Hand-over after the visit to a maker of servo drives. He sells drive and motor as a matched set, through distributors, to builders of packaging machines and machining tables. Drive and cables exist. He needs the motor: a three-phase AC servo motor with absolute position feedback and no holding brake, about 30,000 a year.

- **Output:** 1 kW, with 4.78 N m continuous at 2000 rpm, 14.3 N m peak and 3000 rpm top speed. The drive runs on 400 V and gives 3 A continuous, 9 A peak.
- **Control:** The load seen at the shaft is 60 kg cm². His drive tunes steadily up to seven times the motor's own inertia. Cogging must stay under 2 % of rated torque.
- **Feedback:** 20 bits a turn, 4096 turns counted, 5 V supply. Most returns are feedback faults, so service must be able to change that unit without disturbing the bearings.
- **Mounting:** 130 mm square flange, 110 h7 spigot 6 mm high, four M8 bolts on a 145 mm circle. The shaft end is 22 x 50 mm with an 8 mm key and an M8 end thread. Run-out is at most 0.04 mm at the shaft and 0.1 mm at spigot and face.
- **Room:** at most 170 mm behind the mounting face and 130 mm above the axis, sockets included; at most 8 kg.
- **Cables:** his plugs are M23 (three phases and earth) and M17 (eight poles). The installer decides whether they leave to the rear or to either side.
- **Shaft load:** 700 N across at the middle of the shaft end, with 20,000 hours of bearing life at 2000 rpm; 250 N along the shaft for short spells.
- **Surroundings:** coolant mist, IP65, up to 40 °C, no forced air. The flange sits on a metal plate of at least 400 x 400 x 20 mm. IEC 60034-1 applies.
- **Cost:** at most 170 euros ex works.

# The design

**What the brief asks of the machine**

Stations are distances behind the mounting face. Seal, bearings and iron drag about 0.3 N m, so the winding must give (4.78 + 0.3) / 3 A = 1.7 N m an ampere when warm. The 700 N acts 33 mm in front of the face. To suit the drive, the rotor needs at least 60 / 7 = 8.6 kg cm².

**1. A short, wide rotor**

The rotor is 72 mm across and 50 mm long. Peak torque is then 14.3 / (π/2 × 0.072² × 0.05) = 35 kPa of shear at its surface, and rated torque 12 kPa, which suits a motor without a fan.

- Inertia: core 4.1, magnets 4.1, balancing disc 1.5, shaft and the rest 1.0, about 10.7 kg cm² in all. The load is 5.6 times that.
- A slimmer 60 mm rotor of equal torque would be 72 mm long. Its inertia falls to about 7.4 kg cm², a ratio of 8, and the motor grows from 154 to 176 mm. It fails both limits.

**2. Twelve coils, each round one tooth**

With eight poles, a distributed coil would span 2π × 47 / 8 = 37 mm and cross its neighbours at both ends. A tooth coil crosses 13.5 mm, which keeps the stator short.

Separate teeth would wind more easily, but they mean 360,000 small stacks a year to join. The cost aim decides for one-piece laminations, needle-wound through 3 mm slot mouths. Each tooth takes 70 turns of 0.67 mm wire, and a 2.6 mm lane stays free for the needle. At 3 A the copper carries 8.5 A/mm².

One unbroken film lines each slot and stands 4 mm out of both faces. Moulded insulators trap it and carry the end turns.

**3. Two staggered rows of magnets**

Twelve slots and eight poles cog every 15°, so the second row is turned by half of that, 7.5°. The crowned magnets (R20) soften what remains. The tab in each rotor sheet sits 3.75° off a pole, so the second pack is the first turned over and one die makes both. The rotor's flux is steady, so cheap DC01 replaces electrical steel there; cost decides this too. A magnet of 24.5 g pulls outward with 77 N at 3000 rpm. Glue holds it, under a glass-fibre wrap.

**4. An extruded middle between two castings**

A die-cast pot for housing and rear end together would save a joint. But 0.7° of draft would take 0.7 mm off a 3.5 mm wall by the rear of the core, just where the wall is stretched over it. A sawn aluminium extrusion keeps its wall and needs no casting tool. Iron castings would add about 2.7 kg and break the 8 kg limit.

The housing is shrunk on at 180 °C with 0.16 mm of interference. Aluminium outgrows steel by 11 × 10⁻⁶ × 122 × 80 = 0.11 mm between 20 and 100 °C, so 0.05 mm remains. That should hold over 100 N m, against 14.3 at peak. A pin in a notch only clocks the core.

**5. Pilots that fit the widened mouths**

The core stretches the housing's mouths, by at least 0.02 mm in front and 0.08 mm behind. The pilots are therefore turned to 120.02 and 122.08 h7. They alone centre the bearings; the dowels only clock the end shields.

**6. Front bearing fixed, rear one floating**

Bearing centres are 84.5 mm apart, and the load hangs 43.5 mm in front of the first. The front bearing carries 700 × 128 / 84.5 = 1060 N, the rear one 360 N.

- A 6205 rated at 14.0 kN lasts (14.0 / 1.06)³ million turns, 19,200 hours at 2000 rpm. At 14.8 kN it is 22,700 hours.
- A lighter 6005 (11.9 kN) would last about 11,800 hours.

Fixing the front bearing keeps thermal growth away from the coupling. A steel ring clamps it, because a warm aluminium seat loosens. The 6204 behind slides against a wave spring of 129 N, and an O-ring in its seat stops creep.

Bending in the shaft is 20 MPa in the 25 mm journal and 19 MPa in the circlip groove beside it. Even if the notch raises that fourfold, 76 MPa is well below the 200 MPa that C45 endures. The key's flank in the shaft bears about 13 MPa at peak torque.

**7. Feedback behind a web, under its own cover**

A bought absolute encoder sits on a 1:10 taper behind the rear bearing. Four cover screws, a plug, two mount screws and one centre screw free it, and a thread in its hub jacks it off. The bearings stay closed. A thin spring plate holds its body, so shaft growth hardly loads its own bearings.

**8. Elbows that turn**

Upright sockets would leave only 52 mm above the power pedestal for socket, plug and cable bend. Elbows lie flat and swivel: 310° for power, 180° for signal. Even turned sideways they stay within the 130 mm width.

**9. Leads that let the shield come off**

A link board joins four coils a phase in series and makes the star point. Three 0.75 mm² phase leads run in slack loops behind the shield's web and plug in through a window. The earth lead has its own screw, and the earth pin mates first. Six thin leads serve the encoder.

The outer pins' wire wraps and solder joints have as little as 2.3 mm of air to the rear shield, where a 400 V supply calls for 3 mm, and their coat of resin may have gaps. To guard against shock, a ring of the slots' insulating film, 10.5 mm wide and glued at its lap, slips over the link board's edge and stands between both and the shield. The way round its edges is at least 3.3 mm. It ends 0.6 mm short of the power leads.

**Making, at 30,000 a year**

- Front flange, rear shield, encoder cover: die-cast A380, with machined joints and seats.
- Housing: extruded 6063-T6, sawn, bored, tapped.
- Stator sheets (M400-50A, 0.5 mm) and rotor sheets (DC01, 1 mm): stamped from strip with bonding varnish.
- Retainer, end ring, spring mount: stamped. Gasket: die-cut NBR.
- Shaft: C45, turned, milled, ground. Balancing disc: turned.
- Insulators and slot wedges: moulded PBT-GF30 V0, with 0.6° of draft on cheeks, rims and the wedges' ends.
- Link board: etched FR4.
- Bought: bearings, seal, magnets, encoder, sockets, connectors, wire, screws, O-rings.

**Assembly**

1. Bond the core. Add liners, insulators and pins; wind; push in the wedges; fit the link board and slip the film ring over it; resin. Shrink on the housing.
2. Press disc, rotor packs and end ring on the shaft. Glue and wrap the magnets, balance, fit the rear bearing.
3. Press the front bearing into the flange, clamp it, press in the rotor and fit the circlip.
4. Guide the rotor into the stator and tighten the four M5 screws.
5. Wire the rear shield on the bench, screw it on and plug in the phases.
6. Set the encoder against the poles. Close the cover, then fit seal and key.

**Check against the brief**

- Torque and speed: to be tested. The estimate is 4.8 N m at 3 A and 14.8 N m at 9 A, but peak torque holds only to about 2650 rpm. The buyer must say whether he needs it up to 3000; fewer turns would reach that, but take more than 9 A.
- Inertia ratio: met, 5.6 against 7.
- Cogging: to be tested; estimated at 1.2 %.
- Feedback: met by the bought encoder (20 bits, 4096 turns, 5 V). Its change without touching the bearings: met.
- Flange, shaft end and plug sizes: met, with a 130 mm flange, 110 h7 x 6 spigot, four M8 bolts on 145 mm, 22 x 50 shaft end, 8 mm key, M8 thread, M23 and M17.
- Run-out: to be tested on every motor. Up to 3 % may exceed 0.1 mm at the face when first assembled and need resetting.
- Length: met, 154 of 170 mm, to the signal socket's mouth. Height: met, 118 of 130 mm. Mass: met, 7.0 of 8 kg.
- Cable exits: met, with both to the rear or both to one side. With the power plug to the rear, the signal plug can't point inward across it.
- Bearing life: met only with a 6205 rated at 14.4 kN or more (the rotor's weight adds about 12 N), so the order says so. That is fatigue life; the grease's life at running temperature isn't shown, and must be worked out from the bearing maker's data.
- 250 N along the shaft: met for short spells, as the retainer clamps the front bearing with 3 kN. Applied all the time, it cuts life to about 13,000 hours.
- IP65 and IEC 60034-1: to be tested. The film ring gives the outer pins the 3 mm to the rear shield that a 400 V supply calls for.
- 40 °C without a fan: to be tested. An estimated 70 K rise gives 110 °C, against 130 °C for class B. The encoder's temperature must be measured too, against its maker's limit.
- Cost: not costed. Parts, labour and tooling must be added up against the 170 euros before release. The one-piece stator, shared rotor die, DC01 rotor sheets and extruded housing serve it.

design.py (build123d, millimetres) builds the pieces and their assembly, and ends with product, the parts list, where each made piece names the folder of its shop programs. Its other words: bodies: what moves as one, the first standing still; joins: how the copies of a body hold; joints: a tree, each at 0 in the pose drawn; holds_by: the pair that keeps a setting, or hand, or load; flexible: thin and springy; stops: copies that meet at the end of a range; cables: drawn only; order: each copy with the way it comes from, and how far; show: about six seconds of the product at work; stands: false if it is held, hung or bolted down; mounted: what a wall, door or bench holds; set: formed after fitting; in_place: wound, tied or threaded where it sits; yearly: how many are made in a year; spec: the ratings, loads, sizes and flows of such a product; drives: what moves each axis; tolerances: datums, sizes and fits that matter, by piece. Part 1 of 3:

FILE: design.py
"""AC servo motor: 130 flange, 1 kW at 2000 rpm on a 400 V drive, absolute encoder, no brake, two angled sockets.

Pieces on the motor's axis are built with z along it toward the rear and y up.
A name that ends in _AT is a station: the distance behind the flange's mounting face.
"""
import functools
import math

from build123d import *


# ---- Frame
FRAME = 130
AXIS_HEIGHT = FRAME / 2
CROWN_R = 380                       # all four sides are slightly crowned
LOBE = 43                           # half the width of a side, between the corner reliefs
RELIEF_R, LOBE_R = 9, 2.5           # each relief takes an M8 bolt with its ISO 7089 washer
HOUSING_AT, SHIELD_AT, GASKET_AT, REAR_AT = 12, 77, 137, 145
BORE, FRONT_BORE = 122, 120         # the stator sits in the first and stops at the second; each takes a pilot
FRONT_SWELL, REAR_SWELL = 0.02, 0.08                    # the shrunk-in stator widens the housing's mouths by that much at least
FLANGE_PILOT_D, SHIELD_PILOT_D = FRONT_BORE + FRONT_SWELL, BORE + REAR_SWELL  # h7: a close slip fit in the widened mouths keeps the shaft square to the flange
PILOT_L, PILOT_WALL = 3.5, 2
REGISTER_TRUE = 0.04                                    # the zone in which each pilot's and bore's axis lies
FLANGE_ROOM_R, SHIELD_ROOM_R = FRONT_BORE / 2 - PILOT_WALL, BORE / 2 - PILOT_WALL
CORD, CORD_SEAT, CORD_SEAT_W = 1.5, 1.15, 2             # O-rings, squeezed by 23 %
LEAD_IN = 0.5
STOCK = 0.5                         # on each cast face that is machined
WALL = 3.5                          # of the castings
DRAFT_OUT, DRAFT_IN, DRAFT_POCKET, DRAFT_DEEP, CAST_R = 1.5, 2, 3, 1.7, 0.8
LAND_R, POCKET_WALL = 63.5, 2       # the corners are cored out beyond the O-rings' land
DOWEL_D, DOWEL_L, DOWEL_HOLE, DOWEL_DEPTH = 3, 8, 3.3, 4.5  # a dowel clocks each end shield
FRONT_DOWEL_XY, REAR_DOWEL_XY = (34, -59.5), (26.5, -60)
TAP_DRILL = {2: 1.6, 2.5: 2.05, 3: 2.5, 4: 3.3, 5: 4.2, 6: 5.1, 8: 6.8}
CLEARANCE = {2: 2.2, 2.5: 2.9, 3: 3.4, 4: 4.5, 5: 5.5}

# ---- Front flange: the servo makers' 130 flange for mounting as IM B5; 110 h7 spigot, four M8 bolts on PCD 145
CORNER_R = 9
SPIGOT_D, SPIGOT_H = 110, 6
BOLT_PCD, BOLT_HOLE_D = 145, 9
POCKET_R0, POCKET_R1, POCKET_W, POCKET_DEPTH, POCKET_CORNER_R = 30, 47.5, 20, 9, 1.5
POCKET_ANGLES = (30, 150, 270)
FLANGE_SCREW, FLANGE_SCREW_L, FLANGE_SCREW_XY = 5, 16, (36.5, 57.5)
NOTCH_W, NOTCH_DEPTH = 10, 6
SEAL_TRACK, SEAL_D, SEAL_W = 24, 40, 7  # DIN 3760 lip seal; bearing and circlip pass over its track without touching it
SEAL_STOP_D, SEAL_STOP_W = 37, 1
FRONT_HUB_D, RIB_W, RIB_TOP, RIB_SPREAD = 60, 3, 7.5, 25  # bearing hub and ribs
FLANGE_POCKETS = [(-41.5, -37.5), (-30.5, 0), (0, 29.5)]  # along each side
EAR_SLOT, FLOOR_SLOT = (63.2, 2.2, 27, 51), (23.5, 3, -15, 15)  # cored arcs: radius, width, from and to which angle

# ---- Bearings: bore, outside, width, over the inner ring
FRONT_BEARING, REAR_BEARING = (25, 52, 15, 33.6), (20, 47, 14, 28.6)
FRONT_BEARING_AT, REAR_BEARING_AT = 3, 88
JOURNAL_FIT, FLANGE_FIT, FLOATING_PLAY = 0.01, 0.015, 0.02  # k5 on the shaft, M6 in the flange, G6 in the rear shield
RETAINER_AT = FRONT_BEARING_AT + FRONT_BEARING[2]
RETAINER_NIP = 0.3                  # the outer ring stands so far proud of the hub, and the retainer clamps it with 3 kN, hot or cold
FRONT_HUB_AT = RETAINER_AT - RETAINER_NIP
RETAINER_T, RETAINER_D, RETAINER_BORE, RETAINER_PCR, RETAINER_BOSS_D = 3, 72, 45, 31.5, 8
RETAINER_SCREW, RETAINER_SCREW_L, RETAINER_ANGLES, COUNTERSINK_D = 3, 10, (90, 210, 330), 6.72  # tightened to 0.7 N m
CREEP_RING_AT, CREEP_RING_D = REAR_BEARING_AT + 3.5, REAR_BEARING[1] - 0.5  # an O-ring in the seat lets the floating ring slide, but not creep round
WAVE_AT = REAR_BEARING_AT + REAR_BEARING[2]
WAVE_OD, WAVE_ID, WAVE_T, WAVE_FREE, WAVE_H, WAVE_PRESS, WAVES = 46.8, 40.2, 0.46, 3.8, 2, 0.2, 4
CIRCLIPS = {25: (23.9, 1.2, 3, 4.4), 20: (19, 1.2, 2.6, 4)}  # DIN 471: groove, thickness, breadth, lugs
CIRCLIP_PLAY = 0.1

# ---- Shaft: 22 x 50 end with a DIN 6885 key and an M8 x 16 centre hole of DIN 332 form D
SHAFT_D, TIP_AT, SHOULDER_AT, TIP_CHAMFER = 22, -58, -8, 1
KEY_W, KEY_H, KEY_L, KEYWAY_DEPTH = 8, 7, 44, 4
KEYWAY_W = KEY_W - 0.03             # P9
TIP_THREAD, TIP_THREAD_L, TIP_DRILL_L, TIP_CONE_D = 8, 16, 22, 12.2
SEAT_D, SEAT_FIT, COLLAR_D, COLLAR_W = 36, 0.04, 39, 2  # rotor seat, with a straight knurl under core, end ring and disc
SPLINE_W, SPLINE_DEPTH, SPLINE_PLAY = 4, 1.6, 0.05      # a groove along the seat takes a tab of each lamination
FRONT_JOURNAL_AT = 0
FRONT_ABUTMENT, REAR_ABUTMENT = 31, 26
NECK_AT, NECK_D = 105, 14
TAPER_AT, TAPER_D, TAPER_L, TAPER = 109, 12, 10, 0.1    # 1:10 encoder taper
TAIL_AT = TAPER_AT + TAPER_L
TAIL_THREAD, TAIL_THREAD_L, TAIL_DRILL_L, TAIL_CONE_D = 5, 13, 16, 6.5

# ---- Stator: twelve tooth coils in star
CORE_AT, CORE_L = 23, 50
CORE_END = CORE_AT + CORE_L
STATOR_SHEET, STATOR_BORE = 0.5, 74
STATOR_FIT = 0.16                   # the housing is shrunk on at 180 C; at 100 C it still holds over 100 N m, and at -20 C its thinnest wall bears 150 MPa
STATOR_PIN_AT, STATOR_PIN_L, STATOR_PIN_SUNK = 68, 6, 0.2  # a dowel under the rating plate runs in a notch of the core and clocks it
STATOR_NOTCH_W, STATOR_NOTCH_DEPTH = DOWEL_D + 0.05, 2.5
TEETH, TOOTH_W, SLOT_MOUTH, PUNCH_R = 12, 13, 3, 0.3
SHOE_AT, YOKE_AT = 39.5, 54         # along the tooth, from the axis
TOOTH_PITCH = 360 / TEETH
COIL_WIRE, COIL_TURNS = 0.67, 70    # warm, 1.7 N m an ampere; cold, 2.2 ohm a phase and 340 V induced at 3000 rpm
NEEDLE_LANE = 2.6                   # stays free between the coils for the winding needle, 2 across; the turns fill 71 % of what is left
COIL_FROM, COIL_TO, COIL_BEND_R = 41.25, 53, 1.4

# ---- Insulation of the winding: 4 of creepage to the core at both ends of each slot and at its mouth
LINER_T, LINER_OUT, LINER_SHORT = 0.25, 4, 0.1              # one unbroken film a slot, which stands out of both faces of the core
BED_W = TOOTH_W + 2 * LINER_T                               # where the wire lies
INSULATOR_BASE, INSULATOR_BED, INSULATOR_H = 4.2, 5.7, 12.5  # heights above the core
INSULATOR_BORE, CHEEK_T, INSULATOR_CORNER_R, INSULATOR_WALL = 74.8, 2.5, 12, 1.8
INSULATOR_PLAY, MOULD_DRAFT = 0.05, 0.6
CORE_PEG_D, CORE_PEG_L, CORE_HOLE_D = 1.8, 2, 2             # a peg clocks each insulator in a hole through the core
WEDGE_ROOT, WEDGE_TIP, WEDGE_TO = 1.6, 1.2, 54.5            # the wedge's head shuts the slot, and its blade parts two phases

# ---- Link board, its terminal pins and its plug
BOARD_T, BOARD_SEAT = 1.6, 15
LINK_BOARD_AT = CORE_END + BOARD_SEAT
LINK_BOARD_OD, LINK_BOARD_ID = 115, 75
GUARD_AT, GUARD_L = LINK_BOARD_AT - 6, 10.5                 # a ring of the slots' film round the board parts the outer pins from the rear shield, and ends short of the power leads
TERMINAL_D, TERMINAL_L, TERMINAL_DEPTH, TERMINAL_FIT, TERMINAL_HOLE = 1, 10, 4.5, 0.01, 1.3  # each pin's knurled foot bottoms in its hole
TERMINAL_BOSS_D, TERMINAL_SET = 4, 2.1                      # each pin stands in a boss on the back of a cheek, that far from the turns
TERMINALS = ((COIL_FROM - TERMINAL_SET, -4), (COIL_TO + TERMINAL_SET, 0))   # a coil's start and finish, along and across its tooth
GATE_W, GATE_H = 3, 1.5                                     # of both insulators
GATE_TAB = (COIL_TO + 2 * TERMINAL_SET, -6)                 # the rear one is gated on a tab between two bosses, so that the weld line opposite misses them
STAND_OFFS, STAND_OFF_L = ((COIL_FROM - CHEEK_T / 2, 3.5), (COIL_TO + CHEEK_T / 2, -9)), 4
FIRST_TOOTH, STAKED_TEETH = 6, (7, 10, 2, 5)                # the phases begin at the first; four pegs, unevenly spaced, clock and hold the board
PEG_D, PEG_HOLE, PEG_HEAD_D, PEG_HEAD_H = 1.8, 2, 3.2, 0.8
PHASE_R, PHASE_ANGLE, PHASE_PITCH, PHASE_HOLE = 47.3, 165, 3, 1.05  # Molex Micro-Fit+, six ways, of which every other is loaded
PHASE_WAYS = [(along * PHASE_PITCH, across * PHASE_PITCH / 2) for along, across in ((-1, -1), (0, 1), (1, -1))]
PHASE_HEADER, PHASE_PLUG, PHASE_MATED, PHASE_TAIL = (12.65, 7.4, 9.9), (9.85, 6.9, 14), 17.3, 3.2
PHASE_PIN, PHASE_PIN_H, PHASE_TERMINAL, PHASE_TERMINAL_L = 0.7, 8.5, 2, 12.5
PHASE_FLOOR = PHASE_MATED - PHASE_PLUG[2]
LATCH_W, LATCH_T, LATCH_BARB, LATCH_AT = 3.4, 0.9, 0.7, 6.5

# ---- Rotor: eight crowned poles in two rows, staggered by half a cogging period; cogging is 1.2 % of the rated torque
ROTOR_D, WRAP_T, ROTOR_SHEET = 72, 0.3, 1
POLES, MAGNET_T, MAGNET_W, MAGNET_R, MAGNET_PLAY, STAGGER = 8, 7, 22, 20, 0.1, 7.5
MAGNET_L = CORE_L / 2
FLAT_AT = ROTOR_D / 2 - WRAP_T - MAGNET_T
POLE_RIB = 1
END_RING_D, END_RING_T = 43, 2
DISC_D, DISC_T, DISH_D, DISH_DEPTH = 70, 10, 62, 2  # the dish takes the balancing putty
COLLAR_AT = CORE_END + DISC_T - DISH_DEPTH

# ---- Rear shield and cover
SHIELD_L, SHIELD_DRAFT, SHIELD_WALL = GASKET_AT - SHIELD_AT, 0.7, 3
RECESS_AT, RECESS_W, RECESS_DEPTH, RECESS_SLOPE = 95, 48, 1.5, 35
WEB_AT = WAVE_AT + WAVE_H           # the web between winding and encoder
REAR_HUB_D, REAR_HUB_AT, WEB_HOLE, REAR_RIB_H = 55, 87, 32, 5
REAR_RIB_ANGLES = (45, 90, 135, 225, 270, 315)
WINDOW_R0, WINDOW_R1, WINDOW_CORNER_R = 36.5, 55, 4                # the phase leads leave by one window in the web, and are plugged in through the other
WINDOWS = ((112.5, 20), (PHASE_ANGLE + 2, 26))                     # angle, width
TIE_SCREW, TIE_SCREW_L, TIE_XY, TIE_SEAT = 4, 16, (-35, 55.5), 7
WELL_D, WELL_WALL, WELL_DRAFT = 7.6, 2, 1.3                        # the screws' heads lie in wells
SPUR_XY, SPUR_W, SHORT_SPUR_AT = (-26, 57.5), 3, 101               # each well has a spur; the one by the power leads stops short
COVER_SCREW, COVER_SCREW_L, COVER_XY, COVER_BOSS_D = 4, 10, (35, 55.5), 11
LOBE_CORE_XY, LOBE_CORE_D, LOBE_CORE_L = (36.5, 57), 4.4, 47.5     # cores out the cover screws' bosses
CORED_LEAD_D, CORED_LEAD_L = 2.5, 6.5
EARTH_XY, EARTH_AT, EARTH_SCREW, EARTH_SCREW_L, BOSS_D = (17, 41), 99, 4, 8, 8
LUG_T, LUG_L, LUG_ANGLE = 0.8, 12, 145
LOCK_WASHER, LOCK_TEETH = (8, 4.3, 0.5), 8                         # DIN 6797 A
GASKET_T, GASKET_SQUEEZE, GASKET_HOLE = 1.5, 0.35, 7               # sheet of 50 Shore A, ISO 3302-1 class ST1
COVER_STOP_D, COVER_STOP_H = 6.5, GASKET_T - GASKET_SQUEEZE        # a stop round each screw sets the squeeze, and the screws clamp metal
COVER_AT = GASKET_AT + COVER_STOP_H
COVER_H, COVER_WALL, COVER_R = REAR_AT - COVER_AT, 2.5, 1
COVER_SEAT = COVER_H - COVER_SCREW  # the screws' heads lie flush
DOME_D, DOME_H, DOME_SLOPE = 92, 3, 7

# ---- Encoder: a sealed unit on preloaded bearings of its own, 20 bits a turn, 4096 turns counted by gears
ENCODER_AT, ENCODER_D, ENCODER_L, ENCODER_NOSE_D, ENCODER_NOSE_L = 112, 46, 20, 38, 2
HUB_AT, HUB_D, HUB_L, HUB_PLAY = 110, 17, 21, 0.1
HUB_SEAT_AT, HUB_WELL_D, HUB_SCREW_L = 125, 9, 16
SMALL_SCREW, SMALL_SCREW_L, NOSE_PCR, NOSE_ANGLES = 2, 6, 16, (45, 135, 225, 315)
MOUNT_T, MOUNT_OD, MOUNT_BORE, MOUNT_SLIT_R, MOUNT_SLIT_W, MOUNT_SLIT_ANGLE = 0.3, 50, 26, 20, 2, 140
MOUNT_PCR, MOUNT_EAR_W, MOUNT_EAR_L, MOUNT_TRAVEL, MOUNT_SCREW = 30, 16, 35, 6, 3
MOUNT_AT = ENCODER_AT - MOUNT_T
HEADER_Y, HEADER_W, HEADER_D, HEADER_H, PLUG_PITCH, PLUG_OUT = 19, 10.75, 4, 4.25, 1.25, 2.5  # JST GH, six ways

# ---- Angled sockets: place on the shield, square base, swivel, elbow, threaded nose, contacts
POWER = dict(x=-20.5, at=92, top=78, base=28, holes=22.6, screw=3, plate=3, collar=26, neck=12, spigot=20, way=14, passage=21,
             upright=26.5, crest=37.5, height=27.5, barrel=25, shoulder=23, nose=23, reach=40, room=17, swing=310, pin=2,
             contacts=[(3.5, -3.5), (3.5, 3.5), (-3.5, 3.5), (-3.5, -3.5)])
SIGNAL = dict(x=25, at=122, top=72.5, base=24, holes=18, screw=2.5, plate=3.5, collar=22, neck=13, spigot=15, way=9.5, passage=15,
              upright=21, crest=34, height=26.5, barrel=19.5, shoulder=23, nose=17, reach=32, room=12, swing=180, pin=1,
              contacts=[(4 * math.cos(math.radians(a)), 4 * math.sin(math.radians(a))) for a in range(20, 380, 45)])
LID_H, NOSE_SEAL_D, NOSE_SEAL_FROM = 3, 21, 27  # the elbows' wiring lids; the O-ring that keeps the power plug from shaking loose
BAND_L, BAND_STEP, NOSE_FLAT, NOSE_FLAT_ANGLES = 5, 0.4, 0.6, (0, 120, 240)  # a band round each barrel's mouth; flats in the power nose for a quick-lock plug
SOCKET_SCREW_L, SOCKET_R, SWIVEL_PLAY = 8, 2.5, 0.1
MOUNT_SCREW_L = SOCKET_SCREW_L      # one length of M3 pan screw serves the power socket and the encoder's spring mount
STOP_H, STOP_ANGLE, THRUST_LAND = 3, 25, 0.8    # a lug of the base stands in the elbow's recessed foot, and meets a block there; it bears 12 N m or more
SWIVEL_RING_Z, SWIVEL_RING, SWIVEL_SEAL_Z = 3.6, 1.2, 6.9  # a snap ring keeps each elbow in its base, behind the O-ring
INSERT_FROM, INSERT_L = 14, 12      # from the elbow's axis
SHROUD_FROM, SHROUD_TO, SHROUD_T = 6, 38, 1     # the power insert lines the shell before and behind its contacts
PHASE_PIN_TO, EARTH_PIN_TO, SIGNAL_PIN_TO = 35, 37.5, 30  # earth mates first and breaks last
EARTH_SPRING_FROM, EARTH_SPRING_L, EARTH_SPRING_W, EARTH_SPRING_T, EARTH_SPRING_PRESS = 15, 9, 2, 0.3, 0.2  # earths the shell
POWER_WIRE, SIGNAL_WIRE = 1.8, 0.8  # 0.75 mm2 and 0.09 mm2, ETFE
POWER_LANES, SIGNAL_LANES = (1.1, -1.1, -3.3, 3.3), (-2.5, -1.5, -0.5, 0.5, 1.5, 2.5)  # the leads rise side by side
POWER_LEADS_AT, SLEEVE_T, SLEEVE_FROM, SLEEVE_TO = POWER["at"] + 2, 0.5, -20, 18
PHASE_LOOPS = ((41, 122), (43, 124.5), (45, 127))   # each phase lead's height in its window, and the station of its slack loop

# ---- Labels
LABEL_T = 0.2
PLATE_AT, PLATE_L, PLATE_H, PLATE_DROP = 44, 57, 38, 2.5
WARNING_AT, WARNING_D = 47, 28

BOTTOM = (Align.CENTER, Align.CENTER, Align.MIN)
TOP = (Align.CENTER, Align.CENTER, Align.MAX)


def tan(angle):
    return math.tan(math.radians(angle))


def turned(point, angle):
    """A point turned about the axis."""
    c, s = math.cos(math.radians(angle)), math.sin(math.radians(angle))
    return (point[0] * c - point[1] * s, point[0] * s + point[1] * c)


def polar(radius, angle):
    return turned((radius, 0), angle)


def fourfold(point):
    return [turned(point, angle) for angle in (0, 90, 180, 270)]


def outline(corners, plane=Plane.XY):
    """A polygon; a third number rounds that corner."""
    with BuildSketch(plane) as sketch:
        Polygon(*[corner[:2] for corner in corners], align=None)
        for radius in {corner[2] for corner in corners if len(corner) == 3}:
            spots = [(*corner[:2], 0) for corner in corners if corner[2:] == (radius,)]
            fillet([sketch.vertices().sort_by_distance(spot)[0] for spot in spots], radius)
    return sketch.sketch


def half_section(*corners):
    """(radius, z) corners of a body of revolution."""
    return outline(corners, Plane.XZ)


def drafted(sketch, start, end, angle, rounded=False):
    """A prism from z = start that narrows toward z = end, where its edge may be rounded."""
    with BuildPart() as prism:
        extrude(sketch, amount=abs(end - start), dir=(0, 0, 1))
        draft(prism.faces().filter_by(Plane.XY, reverse=True), Plane.XY, angle)
        if rounded:
            fillet(prism.faces().sort_by(Axis.Z)[-1].edges(), CAST_R)
    return Pos(0, 0, start) * (prism.part if end > start else prism.part.mirror(Plane.XY))


def cone(diameter, start, end, angle):
    """A round boss or core pin with that diameter at its tip, z = end."""
    root = diameter / 2 + abs(end - start) * tan(angle)
    with BuildPart() as pin:
        revolve(half_section((0, start), (root, start), (diameter / 2, end), (0, end)), Axis.Z)
    return pin.part


def tapped(size, thread, drilled):
    """A blind tapped hole from z = 0 downward, with the drill's point."""
    core = TAP_DRILL[size] / 2
    with BuildPart() as hole:
        revolve(half_section((0, 0), (size / 2, 0), (size / 2, -thread), (core, -thread), (core, -drilled), (0, -drilled - core * tan(20))), Axis.Z)
    return hole.part


def blind(diameter, depth):
    """A drilled hole from z = 0 downward."""
    with BuildPart() as hole:
        revolve(half_section((0, 0), (diameter / 2, 0), (diameter / 2, -depth), (0, -depth - diameter / 2 * tan(20))), Axis.Z)
    return hole.part


def facing(z, points, up=True):
    """Places on a face at z that looks to the rear (up) or to the front."""
    return [Location((x, y, z), (0 if up else 180, 0, 0)) for x, y in points]


def pilot_profile(diameter):
    """An end shield's pilot: (radius, height above the joint face)."""
    radius = diameter / 2
    return [(radius - LEAD_IN, PILOT_L), (radius, PILOT_L - LEAD_IN), (radius, 0)]


def crown(half, across):
    """How far a crowned side stands from the axis, that far from its middle."""
    radius = CROWN_R - FRAME / 2 + half
    return half - radius + math.sqrt(radius ** 2 - across ** 2)


def body_outline(inset=0, sides=0):
    """The square with crowned sides and four corner reliefs; sides draws left and right in further."""
    lobe = LOBE - inset
    with BuildSketch() as sketch:
        with BuildLine():
            for angle in (0, 90, 180, 270):
                half = FRAME / 2 - inset - (0 if angle % 180 else sides)
                foot, start, middle, end, head = (turned(p, angle) for p in ((lobe, -lobe), (crown(half, lobe), -lobe), (half, 0), (crown(half, lobe), lobe), (lobe, lobe)))
                Line(foot, start)
                ThreePointArc(start, middle, end)
                Line(end, head)
        make_face()
        corners = sketch.vertices().sort_by_distance((0, 0, 0))
        fillet(corners[4:], LOBE_R)
        fillet(sketch.vertices().sort_by_distance((0, 0, 0))[:4], RELIEF_R + inset)
    return sketch.sketch


REAR_INSET = (SHIELD_L + STOCK) * tan(SHIELD_DRAFT)


WELL_FLARE = (SHIELD_L + STOCK - TIE_SEAT) * tan(WELL_DRAFT)


def well_spur(grown):
    with BuildSketch() as sketch:
        SlotArc(Edge.make_line(TIE_XY, SPUR_XY), SPUR_W + 2 * grown)
    return sketch.sketch


@functools.cache
def room_outline():
    """The mouth of the encoder room, with a screw boss in each corner."""
    with BuildSketch() as sketch:
        add(body_outline(REAR_INSET + SHIELD_WALL + 0.1, RECESS_DEPTH))
        with Locations(*fourfold(TIE_XY)):
            Circle(WELL_D / 2 + WELL_FLARE + WELL_WALL, mode=Mode.SUBTRACT)
        with PolarLocations(0, 4):
            add(well_spur(WELL_FLARE + WELL_WALL), mode=Mode.SUBTRACT)
        with Locations(*fourfold(COVER_XY)):
            Circle(COVER_BOSS_D / 2, mode=Mode.SUBTRACT)
        add(sketch.faces().sort_by(SortBy.AREA)[-1], mode=Mode.REPLACE)
        fillet([v for v in sketch.vertices() if sharp(sketch, v)], 2)
    return sketch.sketch


def sharp(sketch, vertex):
    """Whether two edges meet in a corner there."""
    a, b = (edge.tangent_at(0 if (edge @ 0 - Vector(vertex)).length < 1e-4 else 1) for edge in sketch.edges()
            if min((edge @ end - Vector(vertex)).length for end in (0, 1)) < 1e-4)
    return abs(a.dot(b)) < 0.99


def lobe_pocket(start, end, tip):
    """Between the O-ring's land and the top side, from x = start to end."""
    with BuildSketch() as sketch:
        with Locations((0, FRAME / 2 - CROWN_R)):
            Circle(CROWN_R - POCKET_WALL)
        Circle(LAND_R, mode=Mode.SUBTRACT)
        with Locations(((start + end) / 2, FRAME / 2)):
            Rectangle(end - start, FRAME, mode=Mode.INTERSECT)
        fillet(sketch.vertices(), tip)
    return sketch.sketch


def arc_slot(radius, width, start, end):
    with BuildSketch() as sketch:
        SlotArc(Edge.make_circle(radius, start_angle=start, end_angle=end), width)
    return sketch.sketch


def side_recess(start, inset, length, angle):
    """The shallow panel in one side, from z = start to the rear; the side stands inset at z = 0 and has that draft."""
    floor = FRAME / 2 - RECESS_DEPTH - 3
    with BuildPart() as recess:
        with BuildSketch(Plane.YZ.offset(floor)):
            with Locations((0, start + 3 + length / 2)):
                Rectangle(RECESS_W - 4, length)
        with BuildSketch(Plane.YZ.offset(floor + 6)):
            with Locations((0, start + 3 + length / 2)):
                Rectangle(RECESS_W - 4 + 12 * tan(RECESS_SLOPE), length + 12 * tan(RECESS_SLOPE))
        loft(ruled=True)
        radius = CROWN_R - RECESS_DEPTH - inset
        with Locations((FRAME / 2 - CROWN_R, 0, start)):
            Cone(radius - start * tan(angle), radius - (start + 2 * length) * tan(angle), 2 * length, align=BOTTOM, rotation=(0, 0, 90), mode=Mode.SUBTRACT)
    return recess.part


# ---------------------------------------------------------------- front flange
BOLT_HOLES = fourfold(polar(BOLT_PCD / 2, 45))
RETAINER_HOLES = [polar(RETAINER_PCR, angle) for angle in RETAINER_ANGLES]
RETAINER_TAP = (8, 10)
SEAL_FLOOR = SEAL_W - SPIGOT_H


def pocket_outline(angle, grown=0, outer=POCKET_R1):
    with BuildSketch() as sketch:
        with Locations(polar(POCKET_R1, angle)):
            Rectangle(2 * POCKET_R1, POCKET_W + 2 * grown, rotation=angle)
        Circle(outer, mode=Mode.INTERSECT)
        Circle(POCKET_R0 - grown, mode=Mode.SUBTRACT)
        fillet(sketch.vertices(), POCKET_CORNER_R + grown)
    return sketch.sketch


@functools.cache
def flange_casting():
    """The flange as it leaves the die, parted at its rear face."""
    front, rear, pilot, hub = -SPIGOT_H - STOCK, HOUSING_AT + STOCK, HOUSING_AT + PILOT_L + STOCK, FRONT_HUB_AT + STOCK
    floor, step, bore = WALL - SPIGOT_H, SPIGOT_D / 2 - WALL, FRONT_BEARING[1] / 2 - STOCK
    with BuildSketch() as plate:
        with BuildLine():
            half = FRAME / 2
            corner = (half - CROWN_R + math.sqrt(2 * CROWN_R ** 2 - (CROWN_R - half) ** 2)) / 2
            for angle in (0, 90, 180, 270):
                ThreePointArc(*(turned(p, angle) for p in ((corner, -corner), (half, 0), (corner, corner))))
        make_face()
        fillet(plate.vertices(), CORNER_R)
    with BuildSketch() as notch:
        with Locations((FLANGE_SCREW_XY[0], FLANGE_SCREW_XY[1] + NOTCH_W)):
            SlotCenterToCenter(2 * NOTCH_W, NOTCH_W + 0.4, rotation=90)
    with BuildSketch() as rib:
        Rectangle(FRAME / 2, RIB_W + 0.6, align=(Align.MIN, Align.CENTER))
    with BuildPart() as hollow:  # the ribbed back round the bearing hub
        revolve(half_section((FRONT_HUB_D / 2, hub + 1), (FRONT_HUB_D / 2 + (hub - floor) * tan(DRAFT_IN), floor), (step - 0.4, floor), (step, WALL, 1.5),
                             (FLANGE_ROOM_R - 0.7, WALL, 1.5), (FLANGE_ROOM_R, hub + 1)), Axis.Z)
        for angle in POCKET_ANGLES:
            add(drafted(pocket_outline(angle, WALL - 0.5, step + 1.5), floor - 1, POCKET_DEPTH - SPIGOT_H + WALL - 0.5, DRAFT_POCKET), mode=Mode.SUBTRACT)
        for angle in RETAINER_ANGLES:
            for spread in (-RIB_SPREAD, RIB_SPREAD):
                add(drafted(rib.sketch.rotate(Axis.Z, angle + spread), floor - 1, RIB_TOP, DRAFT_IN), mode=Mode.SUBTRACT)
        with Locations(*RETAINER_HOLES):
            add(cone(RETAINER_BOSS_D, floor - 1, hub + 2, DRAFT_OUT), mode=Mode.SUBTRACT)
        fillet(hollow.edges().group_by(Axis.Z)[0], CAST_R)
    with BuildPart() as casting:
        add(drafted(plate.sketch, rear, -STOCK, DRAFT_OUT))
        add(cone(SPIGOT_D + 2 * STOCK, -STOCK, front, DRAFT_IN))
        add(cone(FRONT_BORE + 2 * STOCK, rear, pilot, DRAFT_POCKET))
        add(cone(2 * RETAINER_PCR + RETAINER_BOSS_D + 2, rear, hub, DRAFT_IN))
        add(hollow.part, mode=Mode.SUBTRACT)
        for angle in POCKET_ANGLES:
            add(drafted(pocket_outline(angle), front, POCKET_DEPTH - SPIGOT_H, DRAFT_POCKET, rounded=True), mode=Mode.SUBTRACT)
        for angle in (0, 90, 180, 270):
            add(drafted(notch.sketch.rotate(Axis.Z, angle), -STOCK, NOTCH_DEPTH, DRAFT_POCKET), mode=Mode.SUBTRACT)
        with PolarLocations(0, 4):
            for start, end in FLANGE_POCKETS:
                add(drafted(lobe_pocket(start, end, 1.5), rear, WALL, DRAFT_POCKET, rounded=True), mode=Mode.SUBTRACT)
            add(drafted(arc_slot(*EAR_SLOT), rear, NOTCH_DEPTH + 1.5, DRAFT_POCKET, rounded=True), mode=Mode.SUBTRACT)
        with PolarLocations(0, 6, RETAINER_ANGLES[0]):
            add(drafted(arc_slot(*FLOOR_SLOT), FRONT_BEARING_AT + 2 * STOCK, floor + 1, DRAFT_POCKET, rounded=True), mode=Mode.SUBTRACT)
        # cored bores and bolt holes
        add(cone(2 * bore - 1, hub, FRONT_BEARING_AT + STOCK, DRAFT_IN - 0.1), mode=Mode.SUBTRACT)
        add(cone(SEAL_STOP_D - 2 * STOCK, SEAL_FLOOR - STOCK, FRONT_BEARING_AT + STOCK, -DRAFT_POCKET), mode=Mode.SUBTRACT)
        add(cone(SEAL_D - 2 * STOCK - 0.7, front, SEAL_FLOOR - STOCK, DRAFT_POCKET), mode=Mode.SUBTRACT)
        with Locations(*BOLT_HOLES):
            add(cone(BOLT_HOLE_D - 1.6, -STOCK, rear, DRAFT_POCKET - 0.3), mode=Mode.SUBTRACT)
    return casting.part


# Turned faces, in the order in which a tool meets them: (radius, station)
FLANGE_SPIGOT = [(SPIGOT_D / 2 - LEAD_IN, -SPIGOT_H), (SPIGOT_D / 2, LEAD_IN - SPIGOT_H), (SPIGOT_D / 2, 0)]
FLANGE_PILOT = [(r, HOUSING_AT + height) for r, height in pilot_profile(FLANGE_PILOT_D)]
FLANGE_SEAL_BORE = [(SEAL_D / 2 + 0.3, -SPIGOT_H), (SEAL_D / 2, 0.8 - SPIGOT_H), (SEAL_D / 2, SEAL_FLOOR), (SEAL_STOP_D / 2, SEAL_FLOOR)]
FLANGE_SEAT_R = (FRONT_BEARING[1] - FLANGE_FIT) / 2
FLANGE_BEARING_BORE = [(FLANGE_SEAT_R + LEAD_IN, FRONT_HUB_AT), (FLANGE_SEAT_R, FRONT_HUB_AT - LEAD_IN), (FLANGE_SEAT_R, FRONT_BEARING_AT),
                       (RETAINER_BORE / 2, FRONT_BEARING_AT), (RETAINER_BORE / 2, SEAL_FLOOR + SEAL_STOP_W), (SEAL_STOP_D / 2, SEAL_FLOOR + SEAL_STOP_W)]


def make_front_flange():
    with BuildPart() as flange:
        add(flange_casting())
        revolve(half_section(*FLANGE_SPIGOT, (FRAME, 0), (FRAME, HOUSING_AT), *FLANGE_PILOT[::-1], (FLANGE_ROOM_R - 2, HOUSING_AT + PILOT_L), (FLANGE_ROOM_R - 2, FRONT_HUB_AT),
                             *FLANGE_BEARING_BORE, *FLANGE_SEAL_BORE[::-1]), Axis.Z, mode=Mode.INTERSECT)
        with Locations(*BOLT_HOLES):
            Hole(BOLT_HOLE_D / 2)
        with Locations(*fourfold(FLANGE_SCREW_XY)):
            Hole(CLEARANCE[FLANGE_SCREW] / 2)
        with Locations(*facing(FRONT_HUB_AT, RETAINER_HOLES)):
            add(tapped(RETAINER_SCREW, *RETAINER_TAP), mode=Mode.SUBTRACT)
        with Locations(*facing(HOUSING_AT, [FRONT_DOWEL_XY])):
            add(blind(DOWEL_HOLE, DOWEL_DEPTH), mode=Mode.SUBTRACT)
    return flange.part


def make_bearing_retainer():
    with BuildPart() as retainer:
        add(tube(RETAINER_D, RETAINER_BORE, RETAINER_T))
        with Locations(*facing(RETAINER_T, RETAINER_HOLES)):
            CounterSinkHole(CLEARANCE[RETAINER_SCREW] / 2, COUNTERSINK_D / 2, counter_sink_angle=90)
    return retainer.part


# ---------------------------------------------------------------- stator housing
HOUSING_L = SHIELD_AT - HOUSING_AT
FLANGE_TAP, TIE_TAP = (12, 15), (12, 14.5)
DOWEL_SEAT = 4.5
STATOR_PIN = Location(Plane((-FRAME / 2, 0, STATOR_PIN_AT - HOUSING_AT), z_dir=(1, 0, 0)))


def housing_mouth(bore):
    """O-ring seat and lead-in at one end of the housing: (radius, depth below the end face)."""
    return [(bore / 2 + CORD_SEAT_W, 0), (bore / 2 + CORD_SEAT_W, CORD_SEAT), (bore / 2 + 0.3, CORD_SEAT), (bore / 2, CORD_SEAT + LEAD_IN)]


HOUSING_FRONT_BORE = housing_mouth(FRONT_BORE)
HOUSING_REAR_BORE = [*[(r, HOUSING_L - depth) for r, depth in housing_mouth(BORE)], (BORE / 2, CORE_AT - HOUSING_AT), (FRONT_BORE / 2, CORE_AT - HOUSING_AT)]


def make_stator_housing():
    with BuildPart() as housing:
        extrude(body_outline(), amount=HOUSING_L)
        revolve(half_section((0, 0), *HOUSING_FRONT_BORE, *HOUSING_REAR_BORE[::-1], (0, HOUSING_L)), Axis.Z, mode=Mode.SUBTRACT)
        with Locations(*facing(0, fourfold(FLANGE_SCREW_XY), up=False)):
            add(tapped(FLANGE_SCREW, *FLANGE_TAP), mode=Mode.SUBTRACT)
        with Locations(*facing(HOUSING_L, fourfold(TIE_XY))):
            add(tapped(TIE_SCREW, *TIE_TAP), mode=Mode.SUBTRACT)
        with Locations(*facing(0, [FRONT_DOWEL_XY], up=False), *facing(HOUSING_L, [REAR_DOWEL_XY])):
            add(blind(DOWEL_D, DOWEL_SEAT + 1), mode=Mode.SUBTRACT)
        with Locations(STATOR_PIN):
            Hole(DOWEL_D / 2, STATOR_PIN_L)
    return housing.part


# ---------------------------------------------------------------- rear shield, gasket and cover
WEB = WEB_AT - SHIELD_AT
MOUNT_BOSSES = [polar(MOUNT_PCR, angle) for angle in (0, 180)]
COVER_TAP, SOCKET_TAP = (7.5, 9.5), (6.5, 8)
SHIELD_PILOT = [(r, -height) for r, height in pilot_profile(SHIELD_PILOT_D)]
SHIELD_SEAT_R = (REAR_BEARING[1] + FLOATING_PLAY) / 2
SHIELD_BORE = [(SHIELD_SEAT_R + LEAD_IN, REAR_HUB_AT - SHIELD_AT), (SHIELD_SEAT_R, REAR_HUB_AT - SHIELD_AT + LEAD_IN), (SHIELD_SEAT_R, WEB), (WEB_HOLE / 2 - 1, WEB)]
CREEP_GROOVE = (SHIELD_SEAT_R + CORD_SEAT, *(CREEP_RING_AT - SHIELD_AT + side * CORD_SEAT_W / 2 for side in (-1, 1)))  # radius, from, to


def pedestal(socket, height=None):
    """The place on top of the shield where a socket stands: z up, y to the rear."""
    return Location(Plane((socket["x"], socket["top"] if height is None else height, socket["at"] - SHIELD_AT), x_dir=(-1, 0, 0), z_dir=(0, 1, 0)))


def socket_holes(socket):
    return fourfold((socket["holes"] / 2, socket["holes"] / 2))


def lead_passage(socket):
    """The cored way from a pedestal's top into the shield, wide where the leads are tucked in."""
    with BuildPart() as passage:
        add(cone(socket["passage"] - 1.5, STOCK + 1, FRAME / 2 - POCKET_WALL - socket["top"], DRAFT_POCKET))
        add(cone(socket["way"], STOCK, SHIELD_ROOM_R - 10 - socket["top"], DRAFT_IN))
    return pedestal(socket) * passage.part


def web_windows():
    with BuildPart() as windows:
        for angle, width in WINDOWS:
            with BuildSketch(mode=Mode.PRIVATE) as window:
                with Locations(polar(WINDOW_R1, angle)):
                    Rectangle(2 * (WINDOW_R1 - WINDOW_R0), width, rotation=angle)
                Circle(WINDOW_R1, mode=Mode.INTERSECT)
                fillet(window.vertices(), WINDOW_CORNER_R)
            add(drafted(window.sketch, WEB + WALL + 1, WEB, DRAFT_POCKET + 2))
    return windows.part


@functools.cache
def shield_casting():
    """The rear shield as it leaves the die, parted at its front face; a slide forms the pedestals."""
    pilot, rear, hub, floor = -PILOT_L - STOCK, SHIELD_L + STOCK, REAR_HUB_AT - SHIELD_AT - STOCK, WEB + WALL
    with BuildSketch() as rib:
        with Locations((REAR_HUB_D / 2 - 1, 0)):
            Rectangle(FRAME / 2, RIB_W + 0.4, align=(Align.MIN, Align.CENTER))
    with BuildPart() as hollow:  # the winding's room round the bearing hub, its ribs and the earth boss
        revolve(half_section((0, pilot), (SHIELD_ROOM_R, pilot), (SHIELD_ROOM_R - (WEB - pilot) * tan(DRAFT_DEEP), WEB), (REAR_HUB_D / 2 + (WEB - hub) * tan(DRAFT_IN), WEB), (REAR_HUB_D / 2, hub), (0, hub)), Axis.Z)
        for angle in REAR_RIB_ANGLES:
            add(drafted(rib.sketch.rotate(Axis.Z, angle), WEB + 1, WEB - REAR_RIB_H, DRAFT_POCKET), mode=Mode.SUBTRACT)
        with Locations(EARTH_XY):
            add(cone(BOSS_D, WEB + 1, EARTH_AT - SHIELD_AT - STOCK, DRAFT_POCKET), mode=Mode.SUBTRACT)
        fillet(hollow.edges().group_by(Axis.Z)[-1], CAST_R)
    with BuildPart() as casting:
        add(drafted(body_outline(), -STOCK, rear, SHIELD_DRAFT))
        add(cone(BORE + 2 * STOCK, -STOCK, pilot, DRAFT_POCKET))
        for socket in (POWER, SIGNAL):
            rise = socket["top"] + STOCK - (FRAME / 2 - 4)
            with BuildSketch(mode=Mode.PRIVATE) as foot:
                grown = rise * tan(DRAFT_OUT)
                RectangleRounded(socket["base"] + 2 * grown, socket["base"] + 2 * grown, SOCKET_R + grown)
            add(pedestal(socket) * drafted(foot.sketch, STOCK - rise, STOCK, DRAFT_OUT))
        with PolarLocations(0, 2):
            add(side_recess(RECESS_AT - SHIELD_AT, STOCK * tan(SHIELD_DRAFT), SHIELD_L, SHIELD_DRAFT), mode=Mode.SUBTRACT)
        add(hollow.part, mode=Mode.SUBTRACT)
        revolve(half_section((0, hub), (SHIELD_SEAT_R - 0.3, hub), (SHIELD_SEAT_R - 1, WEB - STOCK, 1), (WEB_HOLE / 2, WEB - STOCK), (WEB_HOLE / 2 + 0.3, floor), (0, floor)), Axis.Z, mode=Mode.SUBTRACT)
        # the encoder's room with two bosses for its spring mount
        add(drafted(room_outline(), rear, floor, DRAFT_IN, rounded=True), mode=Mode.SUBTRACT)
        add(web_windows(), mode=Mode.SUBTRACT)
        with Locations(*MOUNT_BOSSES):
            add(cone(BOSS_D, floor - 1, MOUNT_AT - SHIELD_AT + STOCK, DRAFT_POCKET))
        # one corner of each side is cored from the rear, the other from the front
        with Locations(*fourfold(TIE_XY)):
            add(cone(WELL_D, rear, TIE_SEAT, WELL_DRAFT), mode=Mode.SUBTRACT)
        for angle in (0, 90, 180, 270):
            add(drafted(well_spur(WELL_FLARE).rotate(Axis.Z, angle), rear, TIE_SEAT if angle else SHORT_SPUR_AT - SHIELD_AT, WELL_DRAFT), mode=Mode.SUBTRACT)
        with PolarLocations(0, 4):
            add(drafted(lobe_pocket(0, LOBE - POCKET_WALL, 2.1), -STOCK, WEB, DRAFT_DEEP, rounded=True), mode=Mode.SUBTRACT)
        add(drafted(lobe_pocket(*FLANGE_POCKETS[1], 1.5), -STOCK, WALL, DRAFT_POCKET + 1.5, rounded=True), mode=Mode.SUBTRACT)
        with Locations(*fourfold(LOBE_CORE_XY)):
            add(cone(LOBE_CORE_D, WEB - 1, LOBE_CORE_L, DRAFT_IN + 0.2), mode=Mode.SUBTRACT)
        with Locations(*fourfold(COVER_XY)):
            add(cone(CORED_LEAD_D, rear, SHIELD_L - CORED_LEAD_L, DRAFT_POCKET), mode=Mode.SUBTRACT)
        for socket in (POWER, SIGNAL):
            add(lead_passage(socket), mode=Mode.SUBTRACT)
    return casting.part


def make_rear_shield():
    hub, earth = REAR_HUB_AT - SHIELD_AT, EARTH_AT - SHIELD_AT
    with BuildPart() as shield:
        add(shield_casting())
        revolve(half_section(*SHIELD_PILOT, (FRAME, 0), (FRAME, SHIELD_L), (WEB_HOLE / 2 - 1, SHIELD_L), *SHIELD_BORE[::-1], (SHIELD_ROOM_R - 5, hub), (SHIELD_ROOM_R - 5, -PILOT_L)), Axis.Z, mode=Mode.INTERSECT)
        with Locations(*fourfold(TIE_XY)):
            Hole(CLEARANCE[TIE_SCREW] / 2)
        with Locations(*facing(0, [REAR_DOWEL_XY], up=False)):
            add(blind(DOWEL_HOLE, DOWEL_DEPTH), mode=Mode.SUBTRACT)
        with Locations((0, 0, CREEP_GROOVE[1])):
            Cylinder(CREEP_GROOVE[0], CORD_SEAT_W, align=BOTTOM, mode=Mode.SUBTRACT)
        with Locations(*facing(SHIELD_L, fourfold(COVER_XY))):
            add(tapped(COVER_SCREW, *COVER_TAP), mode=Mode.SUBTRACT)
        with Locations(*facing(earth, [EARTH_XY], up=False)):
            Cylinder(BOSS_D / 2 + 1, 1, align=BOTTOM, mode=Mode.SUBTRACT)
            Hole(EARTH_SCREW / 2)
        with Locations(*facing(MOUNT_AT - SHIELD_AT, MOUNT_BOSSES)):
            Cylinder(BOSS_D / 2 + 1, 1, align=BOTTOM, mode=Mode.SUBTRACT)
            Hole(MOUNT_SCREW / 2, WALL + 5)
        for socket in (POWER, SIGNAL):
            with Locations(pedestal(socket)):
                Box(socket["base"] + 2, socket["base"] + 2, 1, align=BOTTOM, mode=Mode.SUBTRACT)
                with Locations(*socket_holes(socket)):
                    add(tapped(socket["screw"], *SOCKET_TAP), mode=Mode.SUBTRACT)
    return shield.part


@functools.cache
def gasket_outline():
    with BuildPart() as blank:
        extrude(body_outline(REAR_INSET), amount=GASKET_T)
        with PolarLocations(0, 2):
            add(side_recess(-10, REAR_INSET, 30, 0.01), mode=Mode.SUBTRACT)
    return blank.faces().sort_by(Axis.Z)[0]


def make_cover_gasket():
    with BuildPart() as gasket:
        extrude(gasket_outline(), amount=GASKET_T, dir=(0, 0, 1))
        extrude(room_outline(), amount=GASKET_T, mode=Mode.SUBTRACT)
        with Locations(*fourfold(COVER_XY)):
            Hole(GASKET_HOLE / 2)
    return gasket.part


@functools.cache
def cover_casting():
    """The encoder cover as it leaves the die, parted at its joint face."""
    ceiling, dome = COVER_H - COVER_WALL, DOME_D / 2
    with BuildPart() as casting:
        add(drafted(body_outline(REAR_INSET), -STOCK, COVER_H, DRAFT_IN))
        fillet(casting.faces().sort_by(Axis.Z)[-1].edges(), COVER_R)
        with PolarLocations(0, 2):
            add(side_recess(-10, REAR_INSET + STOCK * tan(DRAFT_IN), 30, DRAFT_IN), mode=Mode.SUBTRACT)
        revolve(half_section((0, ceiling), (dome, ceiling), (dome, COVER_H), (dome - DOME_SLOPE, COVER_H + DOME_H, 6), (0, COVER_H + DOME_H)), Axis.Z)
        add(drafted(room_outline(), -STOCK, ceiling, DRAFT_POCKET + 1.5, rounded=True), mode=Mode.SUBTRACT)
        revolve(half_section((0, 0), (dome - 1, 0), (dome - 1, ceiling), (dome - 1 - DOME_SLOPE, ceiling + DOME_H, 4), (0, ceiling + DOME_H)), Axis.Z, mode=Mode.SUBTRACT)
        with Locations(*fourfold(TIE_XY)):
            add(cone(WELL_D + 1, -STOCK, ceiling, DRAFT_POCKET + 1.5), mode=Mode.SUBTRACT)
        with PolarLocations(0, 4):
            add(drafted(well_spur(WELL_FLARE), -STOCK, ceiling, DRAFT_POCKET + 1.5), mode=Mode.SUBTRACT)
        with Locations(*fourfold(COVER_XY)):
            add(cone(WELL_D, COVER_H, COVER_SEAT, DRAFT_POCKET + 2), mode=Mode.SUBTRACT)
            add(cone(COVER_STOP_D + 2 * STOCK, -STOCK, -COVER_STOP_H - STOCK, DRAFT_POCKET + 2))
    return casting.part


def make_encoder_cover():
    with BuildPart() as cover:
        add(cover_casting())
        split(bisect_by=Plane.XY, keep=Keep.TOP)
        with Locations(*fourfold(COVER_XY)):
            Cylinder(COVER_STOP_D / 2, COVER_STOP_H, align=TOP)
            Hole(CLEARANCE[COVER_SCREW] / 2)
    return cover.part


# ---------------------------------------------------------------- shaft and rotor
FRONT_JOURNAL, REAR_JOURNAL, SEAT_R = (FRONT_BEARING[0] + JOURNAL_FIT) / 2, (REAR_BEARING[0] + JOURNAL_FIT) / 2, (SEAT_D + SEAT_FIT) / 2
SEAT_AT = CORE_AT - END_RING_T - 1
SPLINE_FLOOR, SPLINE_TO = SEAT_D / 2 - SPLINE_DEPTH, CORE_END + 0.5
FRONT_CLIP_AT = FRONT_BEARING_AT - CIRCLIPS[FRONT_BEARING[0]][1]
# The shaft's two halves, each from its end to the collar: (radius, station)
SHAFT_FRONT = [(SHAFT_D / 2 - TIP_CHAMFER, TIP_AT), (SHAFT_D / 2, TIP_AT + TIP_CHAMFER), (SHAFT_D / 2, SHOULDER_AT), (SEAL_TRACK / 2 - 0.3, SHOULDER_AT), (SEAL_TRACK / 2, SHOULDER_AT + 1),
               (SEAL_TRACK / 2, FRONT_JOURNAL_AT - 1), (FRONT_JOURNAL, FRONT_JOURNAL_AT), (FRONT_JOURNAL, RETAINER_AT),
               (FRONT_ABUTMENT / 2, RETAINER_AT), (FRONT_ABUTMENT / 2, SEAT_AT), (SEAT_R - LEAD_IN, SEAT_AT), (SEAT_R, SEAT_AT + 1), (SEAT_R, COLLAR_AT), (COLLAR_D / 2, COLLAR_AT)]
SHAFT_REAR = [((TAPER_D - TAPER * TAPER_L) / 2 - LEAD_IN, TAIL_AT), ((TAPER_D - TAPER * (TAPER_L - LEAD_IN)) / 2, TAIL_AT - LEAD_IN), (TAPER_D / 2, TAPER_AT), (NECK_D / 2, TAPER_AT - 1), (NECK_D / 2, NECK_AT),
              (REAR_JOURNAL - LEAD_IN, NECK_AT), (REAR_JOURNAL, NECK_AT - LEAD_IN), (REAR_JOURNAL, REAR_BEARING_AT), (REAR_ABUTMENT / 2, REAR_BEARING_AT), (REAR_ABUTMENT / 2, COLLAR_AT + COLLAR_W), (COLLAR_D / 2, COLLAR_AT + COLLAR_W)]


def clip_groove(shaft, start):
    groove, thickness = CIRCLIPS[shaft][:2]
    end = start + thickness + CIRCLIP_PLAY
    return half_section((groove / 2, start), (shaft, start), (shaft, end), (groove / 2, end))


def centre_hole(size, thread, drilled, mouth):
    """A tapped centre hole with its 60 degree cone, from z = 0 downward."""
    with BuildPart() as hole:
        add(tapped(size, thread, drilled))
        revolve(half_section((0, 0), (mouth / 2, 0), (0, -mouth / 2 / tan(30))), Axis.Z)
    return hole.part


def key_outline(width, overrun=0):
    with BuildSketch(Plane.XZ.offset(KEYWAY_DEPTH - SHAFT_D / 2)) as sketch:
        with Locations((0, TIP_AT + KEY_L - KEY_W / 2)):
            Circle(width / 2)
            Rectangle(width, KEY_L - KEY_W / 2 + overrun, align=(Align.CENTER, Align.MAX))
    return sketch.sketch

def make_shaft():
    with BuildPart() as shaft:
        revolve(half_section((0, TIP_AT), *SHAFT_FRONT, *SHAFT_REAR[::-1], (0, TAIL_AT)), Axis.Z)
        revolve(clip_groove(FRONT_BEARING[0], FRONT_CLIP_AT - CIRCLIP_PLAY), Axis.Z, mode=Mode.SUBTRACT)
        revolve(clip_groove(REAR_BEARING[0], WAVE_AT), Axis.Z, mode=Mode.SUBTRACT)
        with Locations(*facing(TIP_AT, [(0, 0)], up=False)):
            add(centre_hole(TIP_THREAD, TIP_THREAD_L, TIP_DRILL_L, TIP_CONE_D), mode=Mode.SUBTRACT)
        with Locations((0, 0, TAIL_AT)):
            add(centre_hole(TAIL_THREAD, TAIL_THREAD_L, TAIL_DRILL_L, TAIL_CONE_D), mode=Mode.SUBTRACT)
        extrude(key_outline(KEYWAY_W, overrun=1), amount=-KEY_H, mode=Mode.SUBTRACT)
        with BuildSketch(Plane.XZ.offset(-SPLINE_FLOOR)):
            with Locations((0, (RETAINER_AT + SPLINE_TO) / 2)):
                SlotCenterToCenter(SPLINE_TO - RETAINER_AT, SPLINE_W, rotation=90)
        extrude(amount=-2 * SPLINE_DEPTH, mode=Mode.SUBTRACT)
    return shaft.part


def make_key():
    with BuildPart() as key:
        extrude(key_outline(KEY_W), amount=-KEY_H)
        chamfer(key.faces().sort_by(Axis.Y)[-1].edges(), 0.3)
    return key.part


ROTOR_CORNERS = [(*turned(corner, pole * 360 / POLES - STAGGER / 2), PUNCH_R) for pole in range(POLES)
                 for half in [MAGNET_W / 2 + MAGNET_PLAY] for corner in ((FLAT_AT + POLE_RIB, -half), (FLAT_AT, -half), (FLAT_AT, half), (FLAT_AT + POLE_RIB, half))]


def rotor_bore():
    """Its tab stands half the stagger off a pole, so the second stack is the first turned over."""
    with BuildSketch() as bore:
        Circle(SEAT_D / 2)
        with Locations((0, SPLINE_FLOOR + 0.1 + SPLINE_DEPTH)):
            RectangleRounded(SPLINE_W - SPLINE_PLAY, 2 * SPLINE_DEPTH, LEAD_IN, mode=Mode.SUBTRACT)
    return bore.sketch


def make_rotor_lamination():
    with BuildPart() as lamination:
        extrude(outline(ROTOR_CORNERS), amount=ROTOR_SHEET)
        extrude(rotor_bore(), amount=ROTOR_SHEET, mode=Mode.SUBTRACT)
    return lamination.part


def make_magnet():
    with BuildPart() as magnet:
        with BuildSketch() as loaf:
            with Locations((FLAT_AT + MAGNET_T, 0)):
                Rectangle(2 * MAGNET_T, MAGNET_W)
            with Locations((FLAT_AT + MAGNET_T - MAGNET_R, 0)):
                Circle(MAGNET_R, mode=Mode.INTERSECT)
            chamfer(loaf.vertices().group_by(Axis.X)[0], PUNCH_R)
        extrude(amount=MAGNET_L)
    return magnet.part


def tube(outside, bore, length):
    with BuildPart() as ring:
        Cylinder(outside / 2, length, align=BOTTOM)
        Hole(bore / 2)
    return ring.part


def make_magnet_wrap():
    return tube(ROTOR_D, ROTOR_D - 2 * WRAP_T, CORE_L)


def make_end_ring():
    return tube(END_RING_D, SEAT_D, END_RING_T)


DISC_RIM = [(DISC_D / 2 - LEAD_IN, DISC_T), (DISC_D / 2, DISC_T - LEAD_IN), (DISC_D / 2, 0)]
DISC_BORE = [(DISH_D / 2, DISC_T), (DISH_D / 2, DISC_T - DISH_DEPTH), (SEAT_D / 2 + LEAD_IN, DISC_T - DISH_DEPTH), (SEAT_D / 2, DISC_T - DISH_DEPTH - LEAD_IN), (SEAT_D / 2, 0)]


def make_balancing_disc():
    with BuildPart() as disc:
        revolve(half_section(*DISC_RIM, *DISC_BORE[::-1]), Axis.Z)
    return disc.part


# ---------------------------------------------------------------- stator
SLOT_MIDDLE = TOOTH_PITCH / 2


def slot_edge(along, gap):
    """How far from a tooth's middle a point lies that leaves that gap to its image across the slot."""
    return along * tan(SLOT_MIDDLE) - gap / 2 / math.cos(math.radians(SLOT_MIDDLE))


def across_slot(corners):
    """Corners beside the first tooth, and then their images beside the second, backward."""
    return [*corners, *((*turned((x, -y), TOOTH_PITCH), *r) for x, y, *r in corners[::-1])]


def slot_corners(slot, grown=0):
    """The slot that follows that tooth, from its mouth round to its mouth."""
    shoe, flank, yoke = SHOE_AT - grown, TOOTH_W / 2 - grown, YOKE_AT + grown
    side = across_slot([(STATOR_BORE / 2 - 4, slot_edge(STATOR_BORE / 2 - 4, SLOT_MOUTH)), (shoe, slot_edge(shoe, SLOT_MOUTH), PUNCH_R), (shoe, flank, PUNCH_R), (yoke, flank, PUNCH_R)])
    return [(*turned(p, slot * TOOTH_PITCH), *p[2:]) for p in (*side[:4], (yoke, slot_edge(yoke, 0)), *side[4:])]


STATOR_NOTCH = [(-BORE / 2 + depth, side * STATOR_NOTCH_W / 2, PUNCH_R) for side, depth in ((1, STATOR_NOTCH_DEPTH), (-1, STATOR_NOTCH_DEPTH), (-1, -0.6), (1, -0.6))]
CORE_HOLE = (YOKE_AT, 0)


def make_stator_lamination():
    with BuildPart() as lamination:
        with BuildSketch():
            Circle((BORE + STATOR_FIT) / 2)
            Circle(STATOR_BORE / 2, mode=Mode.SUBTRACT)
            with PolarLocations(0, TEETH):
                add(outline(slot_corners(0)), mode=Mode.SUBTRACT)
            add(outline(STATOR_NOTCH), mode=Mode.SUBTRACT)
            with Locations(CORE_HOLE):
                Circle(CORE_HOLE_D / 2, mode=Mode.SUBTRACT)
        extrude(amount=STATOR_SHEET)
    return lamination.part


LINER_L, LINER_BEND_R = CORE_L + 2 * LINER_OUT, LINER_T


def liner_face(inset):
    """The film's face that lies that far off the iron, from lip to lip."""
    shoe, flank, yoke, bend = SHOE_AT + inset, TOOTH_W / 2 + inset, YOKE_AT - inset, LINER_BEND_R + LINER_T - inset
    side = across_slot([(shoe, slot_edge(SHOE_AT, SLOT_MOUTH) - LINER_SHORT), (shoe, flank, bend), (yoke, flank, bend)])
    return [*side[:3], (yoke, slot_edge(yoke, 0), bend), *side[3:]]


def make_slot_liner():
    with BuildPart() as liner:
        extrude(outline([*liner_face(0), *liner_face(LINER_T)[::-1]]), amount=LINER_L, dir=(0, 0, 1))
    return liner.part


WEDGE_L = CORE_L + 2 * INSULATOR_BED
WEDGE_HEAD = [turned(corner, -SLOT_MIDDLE) for near, side in [(SHOE_AT + LINER_T, BED_W / 2 + INSULATOR_PLAY)]
              for corner in ((near, side + 0.3), (near + 0.3, side), (COIL_FROM, side), (COIL_FROM, slot_edge(COIL_FROM, WEDGE_ROOT)))]
WEDGE_PARTING = WEDGE_HEAD[2][0]


def make_slot_wedge():
    """Its blade lies along x, in the middle of the slot."""
    side = [*WEDGE_HEAD, (WEDGE_TO, -WEDGE_TIP / 2)]
    ridge, lean = (SHOE_AT + LINER_T) / math.cos(math.radians(SLOT_MIDDLE)), YOKE_AT * tan(MOULD_DRAFT)
    with BuildPart() as wedge:
        extrude(outline([(ridge, 0), *side, *[(x, -y) for x, y in side[::-1]]]), amount=WEDGE_L / 2, both=True)
        ends = [(0, WEDGE_L / 2), (WEDGE_PARTING, WEDGE_L / 2), (WEDGE_PARTING + YOKE_AT, WEDGE_L / 2 - lean)]
        extrude(outline([*ends, *[(x, -z) for x, z in ends[::-1]]], Plane.XZ), amount=TOOTH_W, both=True, mode=Mode.INTERSECT)
    return wedge.part


def ring_of_teeth(along, corner=0):
    """The twelve-sided outline that crosses each tooth so far from the axis."""
    with BuildSketch() as sketch:
        RegularPolygon(along, TEETH, major_radius=False, rotation=SLOT_MIDDLE)
        if corner:
            fillet(sketch.vertices(), corner)
    return sketch.sketch


def post(centre, length, width, start, end):
    with BuildSketch() as sketch:
        with Locations(centre):
            Rectangle(length, width)
    return drafted(sketch.sketch, start, end, MOULD_DRAFT)


def on_teeth(point, teeth=range(TEETH)):
    return [turned(point, tooth * TOOTH_PITCH) for tooth in teeth]


@functools.cache
def end_insulator():
    """Lies on one face of the core, z = 0: it sheathes the liners' ends and traps them, and carries the end turns between two cheeks."""
    cheek, rim = COIL_FROM - CHEEK_T, ring_of_teeth(COIL_TO + CHEEK_T, INSULATOR_CORNER_R)
    with BuildSketch() as base:
        add(rim)
        Circle(INSULATOR_BORE / 2, mode=Mode.SUBTRACT)
        with PolarLocations(0, TEETH):
            add(outline(slot_corners(0, INSULATOR_PLAY)), mode=Mode.SUBTRACT)
    with BuildPart() as crown:
        with BuildSketch(Plane.YZ.offset(cheek + 0.5)) as bed:
            with Locations((0, INSULATOR_BASE)):
                Rectangle(BED_W, INSULATOR_BED - INSULATOR_BASE, align=(Align.CENTER, Align.MIN))
            fillet(bed.vertices().group_by(Axis.Y)[-1], COIL_BEND_R)
        extrude(amount=COIL_TO - cheek)
        add(post((cheek + CHEEK_T / 2, 0), CHEEK_T, TOOTH_W, INSULATOR_BASE, INSULATOR_H))
    hollow = post(((SHOE_AT + COIL_TO) / 2, 0), COIL_TO - SHOE_AT - 1, TOOTH_W - 2 * INSULATOR_WALL, 0, INSULATOR_BED - INSULATOR_WALL)
    with BuildPart() as insulator:
        add(drafted(base.sketch, INSULATOR_BASE, 0, MOULD_DRAFT))
        add(drafted(rim - ring_of_teeth(COIL_TO), INSULATOR_BASE, INSULATOR_H, MOULD_DRAFT))
        with PolarLocations(0, TEETH):
            add(crown.part)
            add(hollow, mode=Mode.SUBTRACT)
        with Locations(CORE_HOLE):
            add(cone(CORE_PEG_D - 0.1, 0, -CORE_PEG_L, DRAFT_OUT))
    return insulator.part
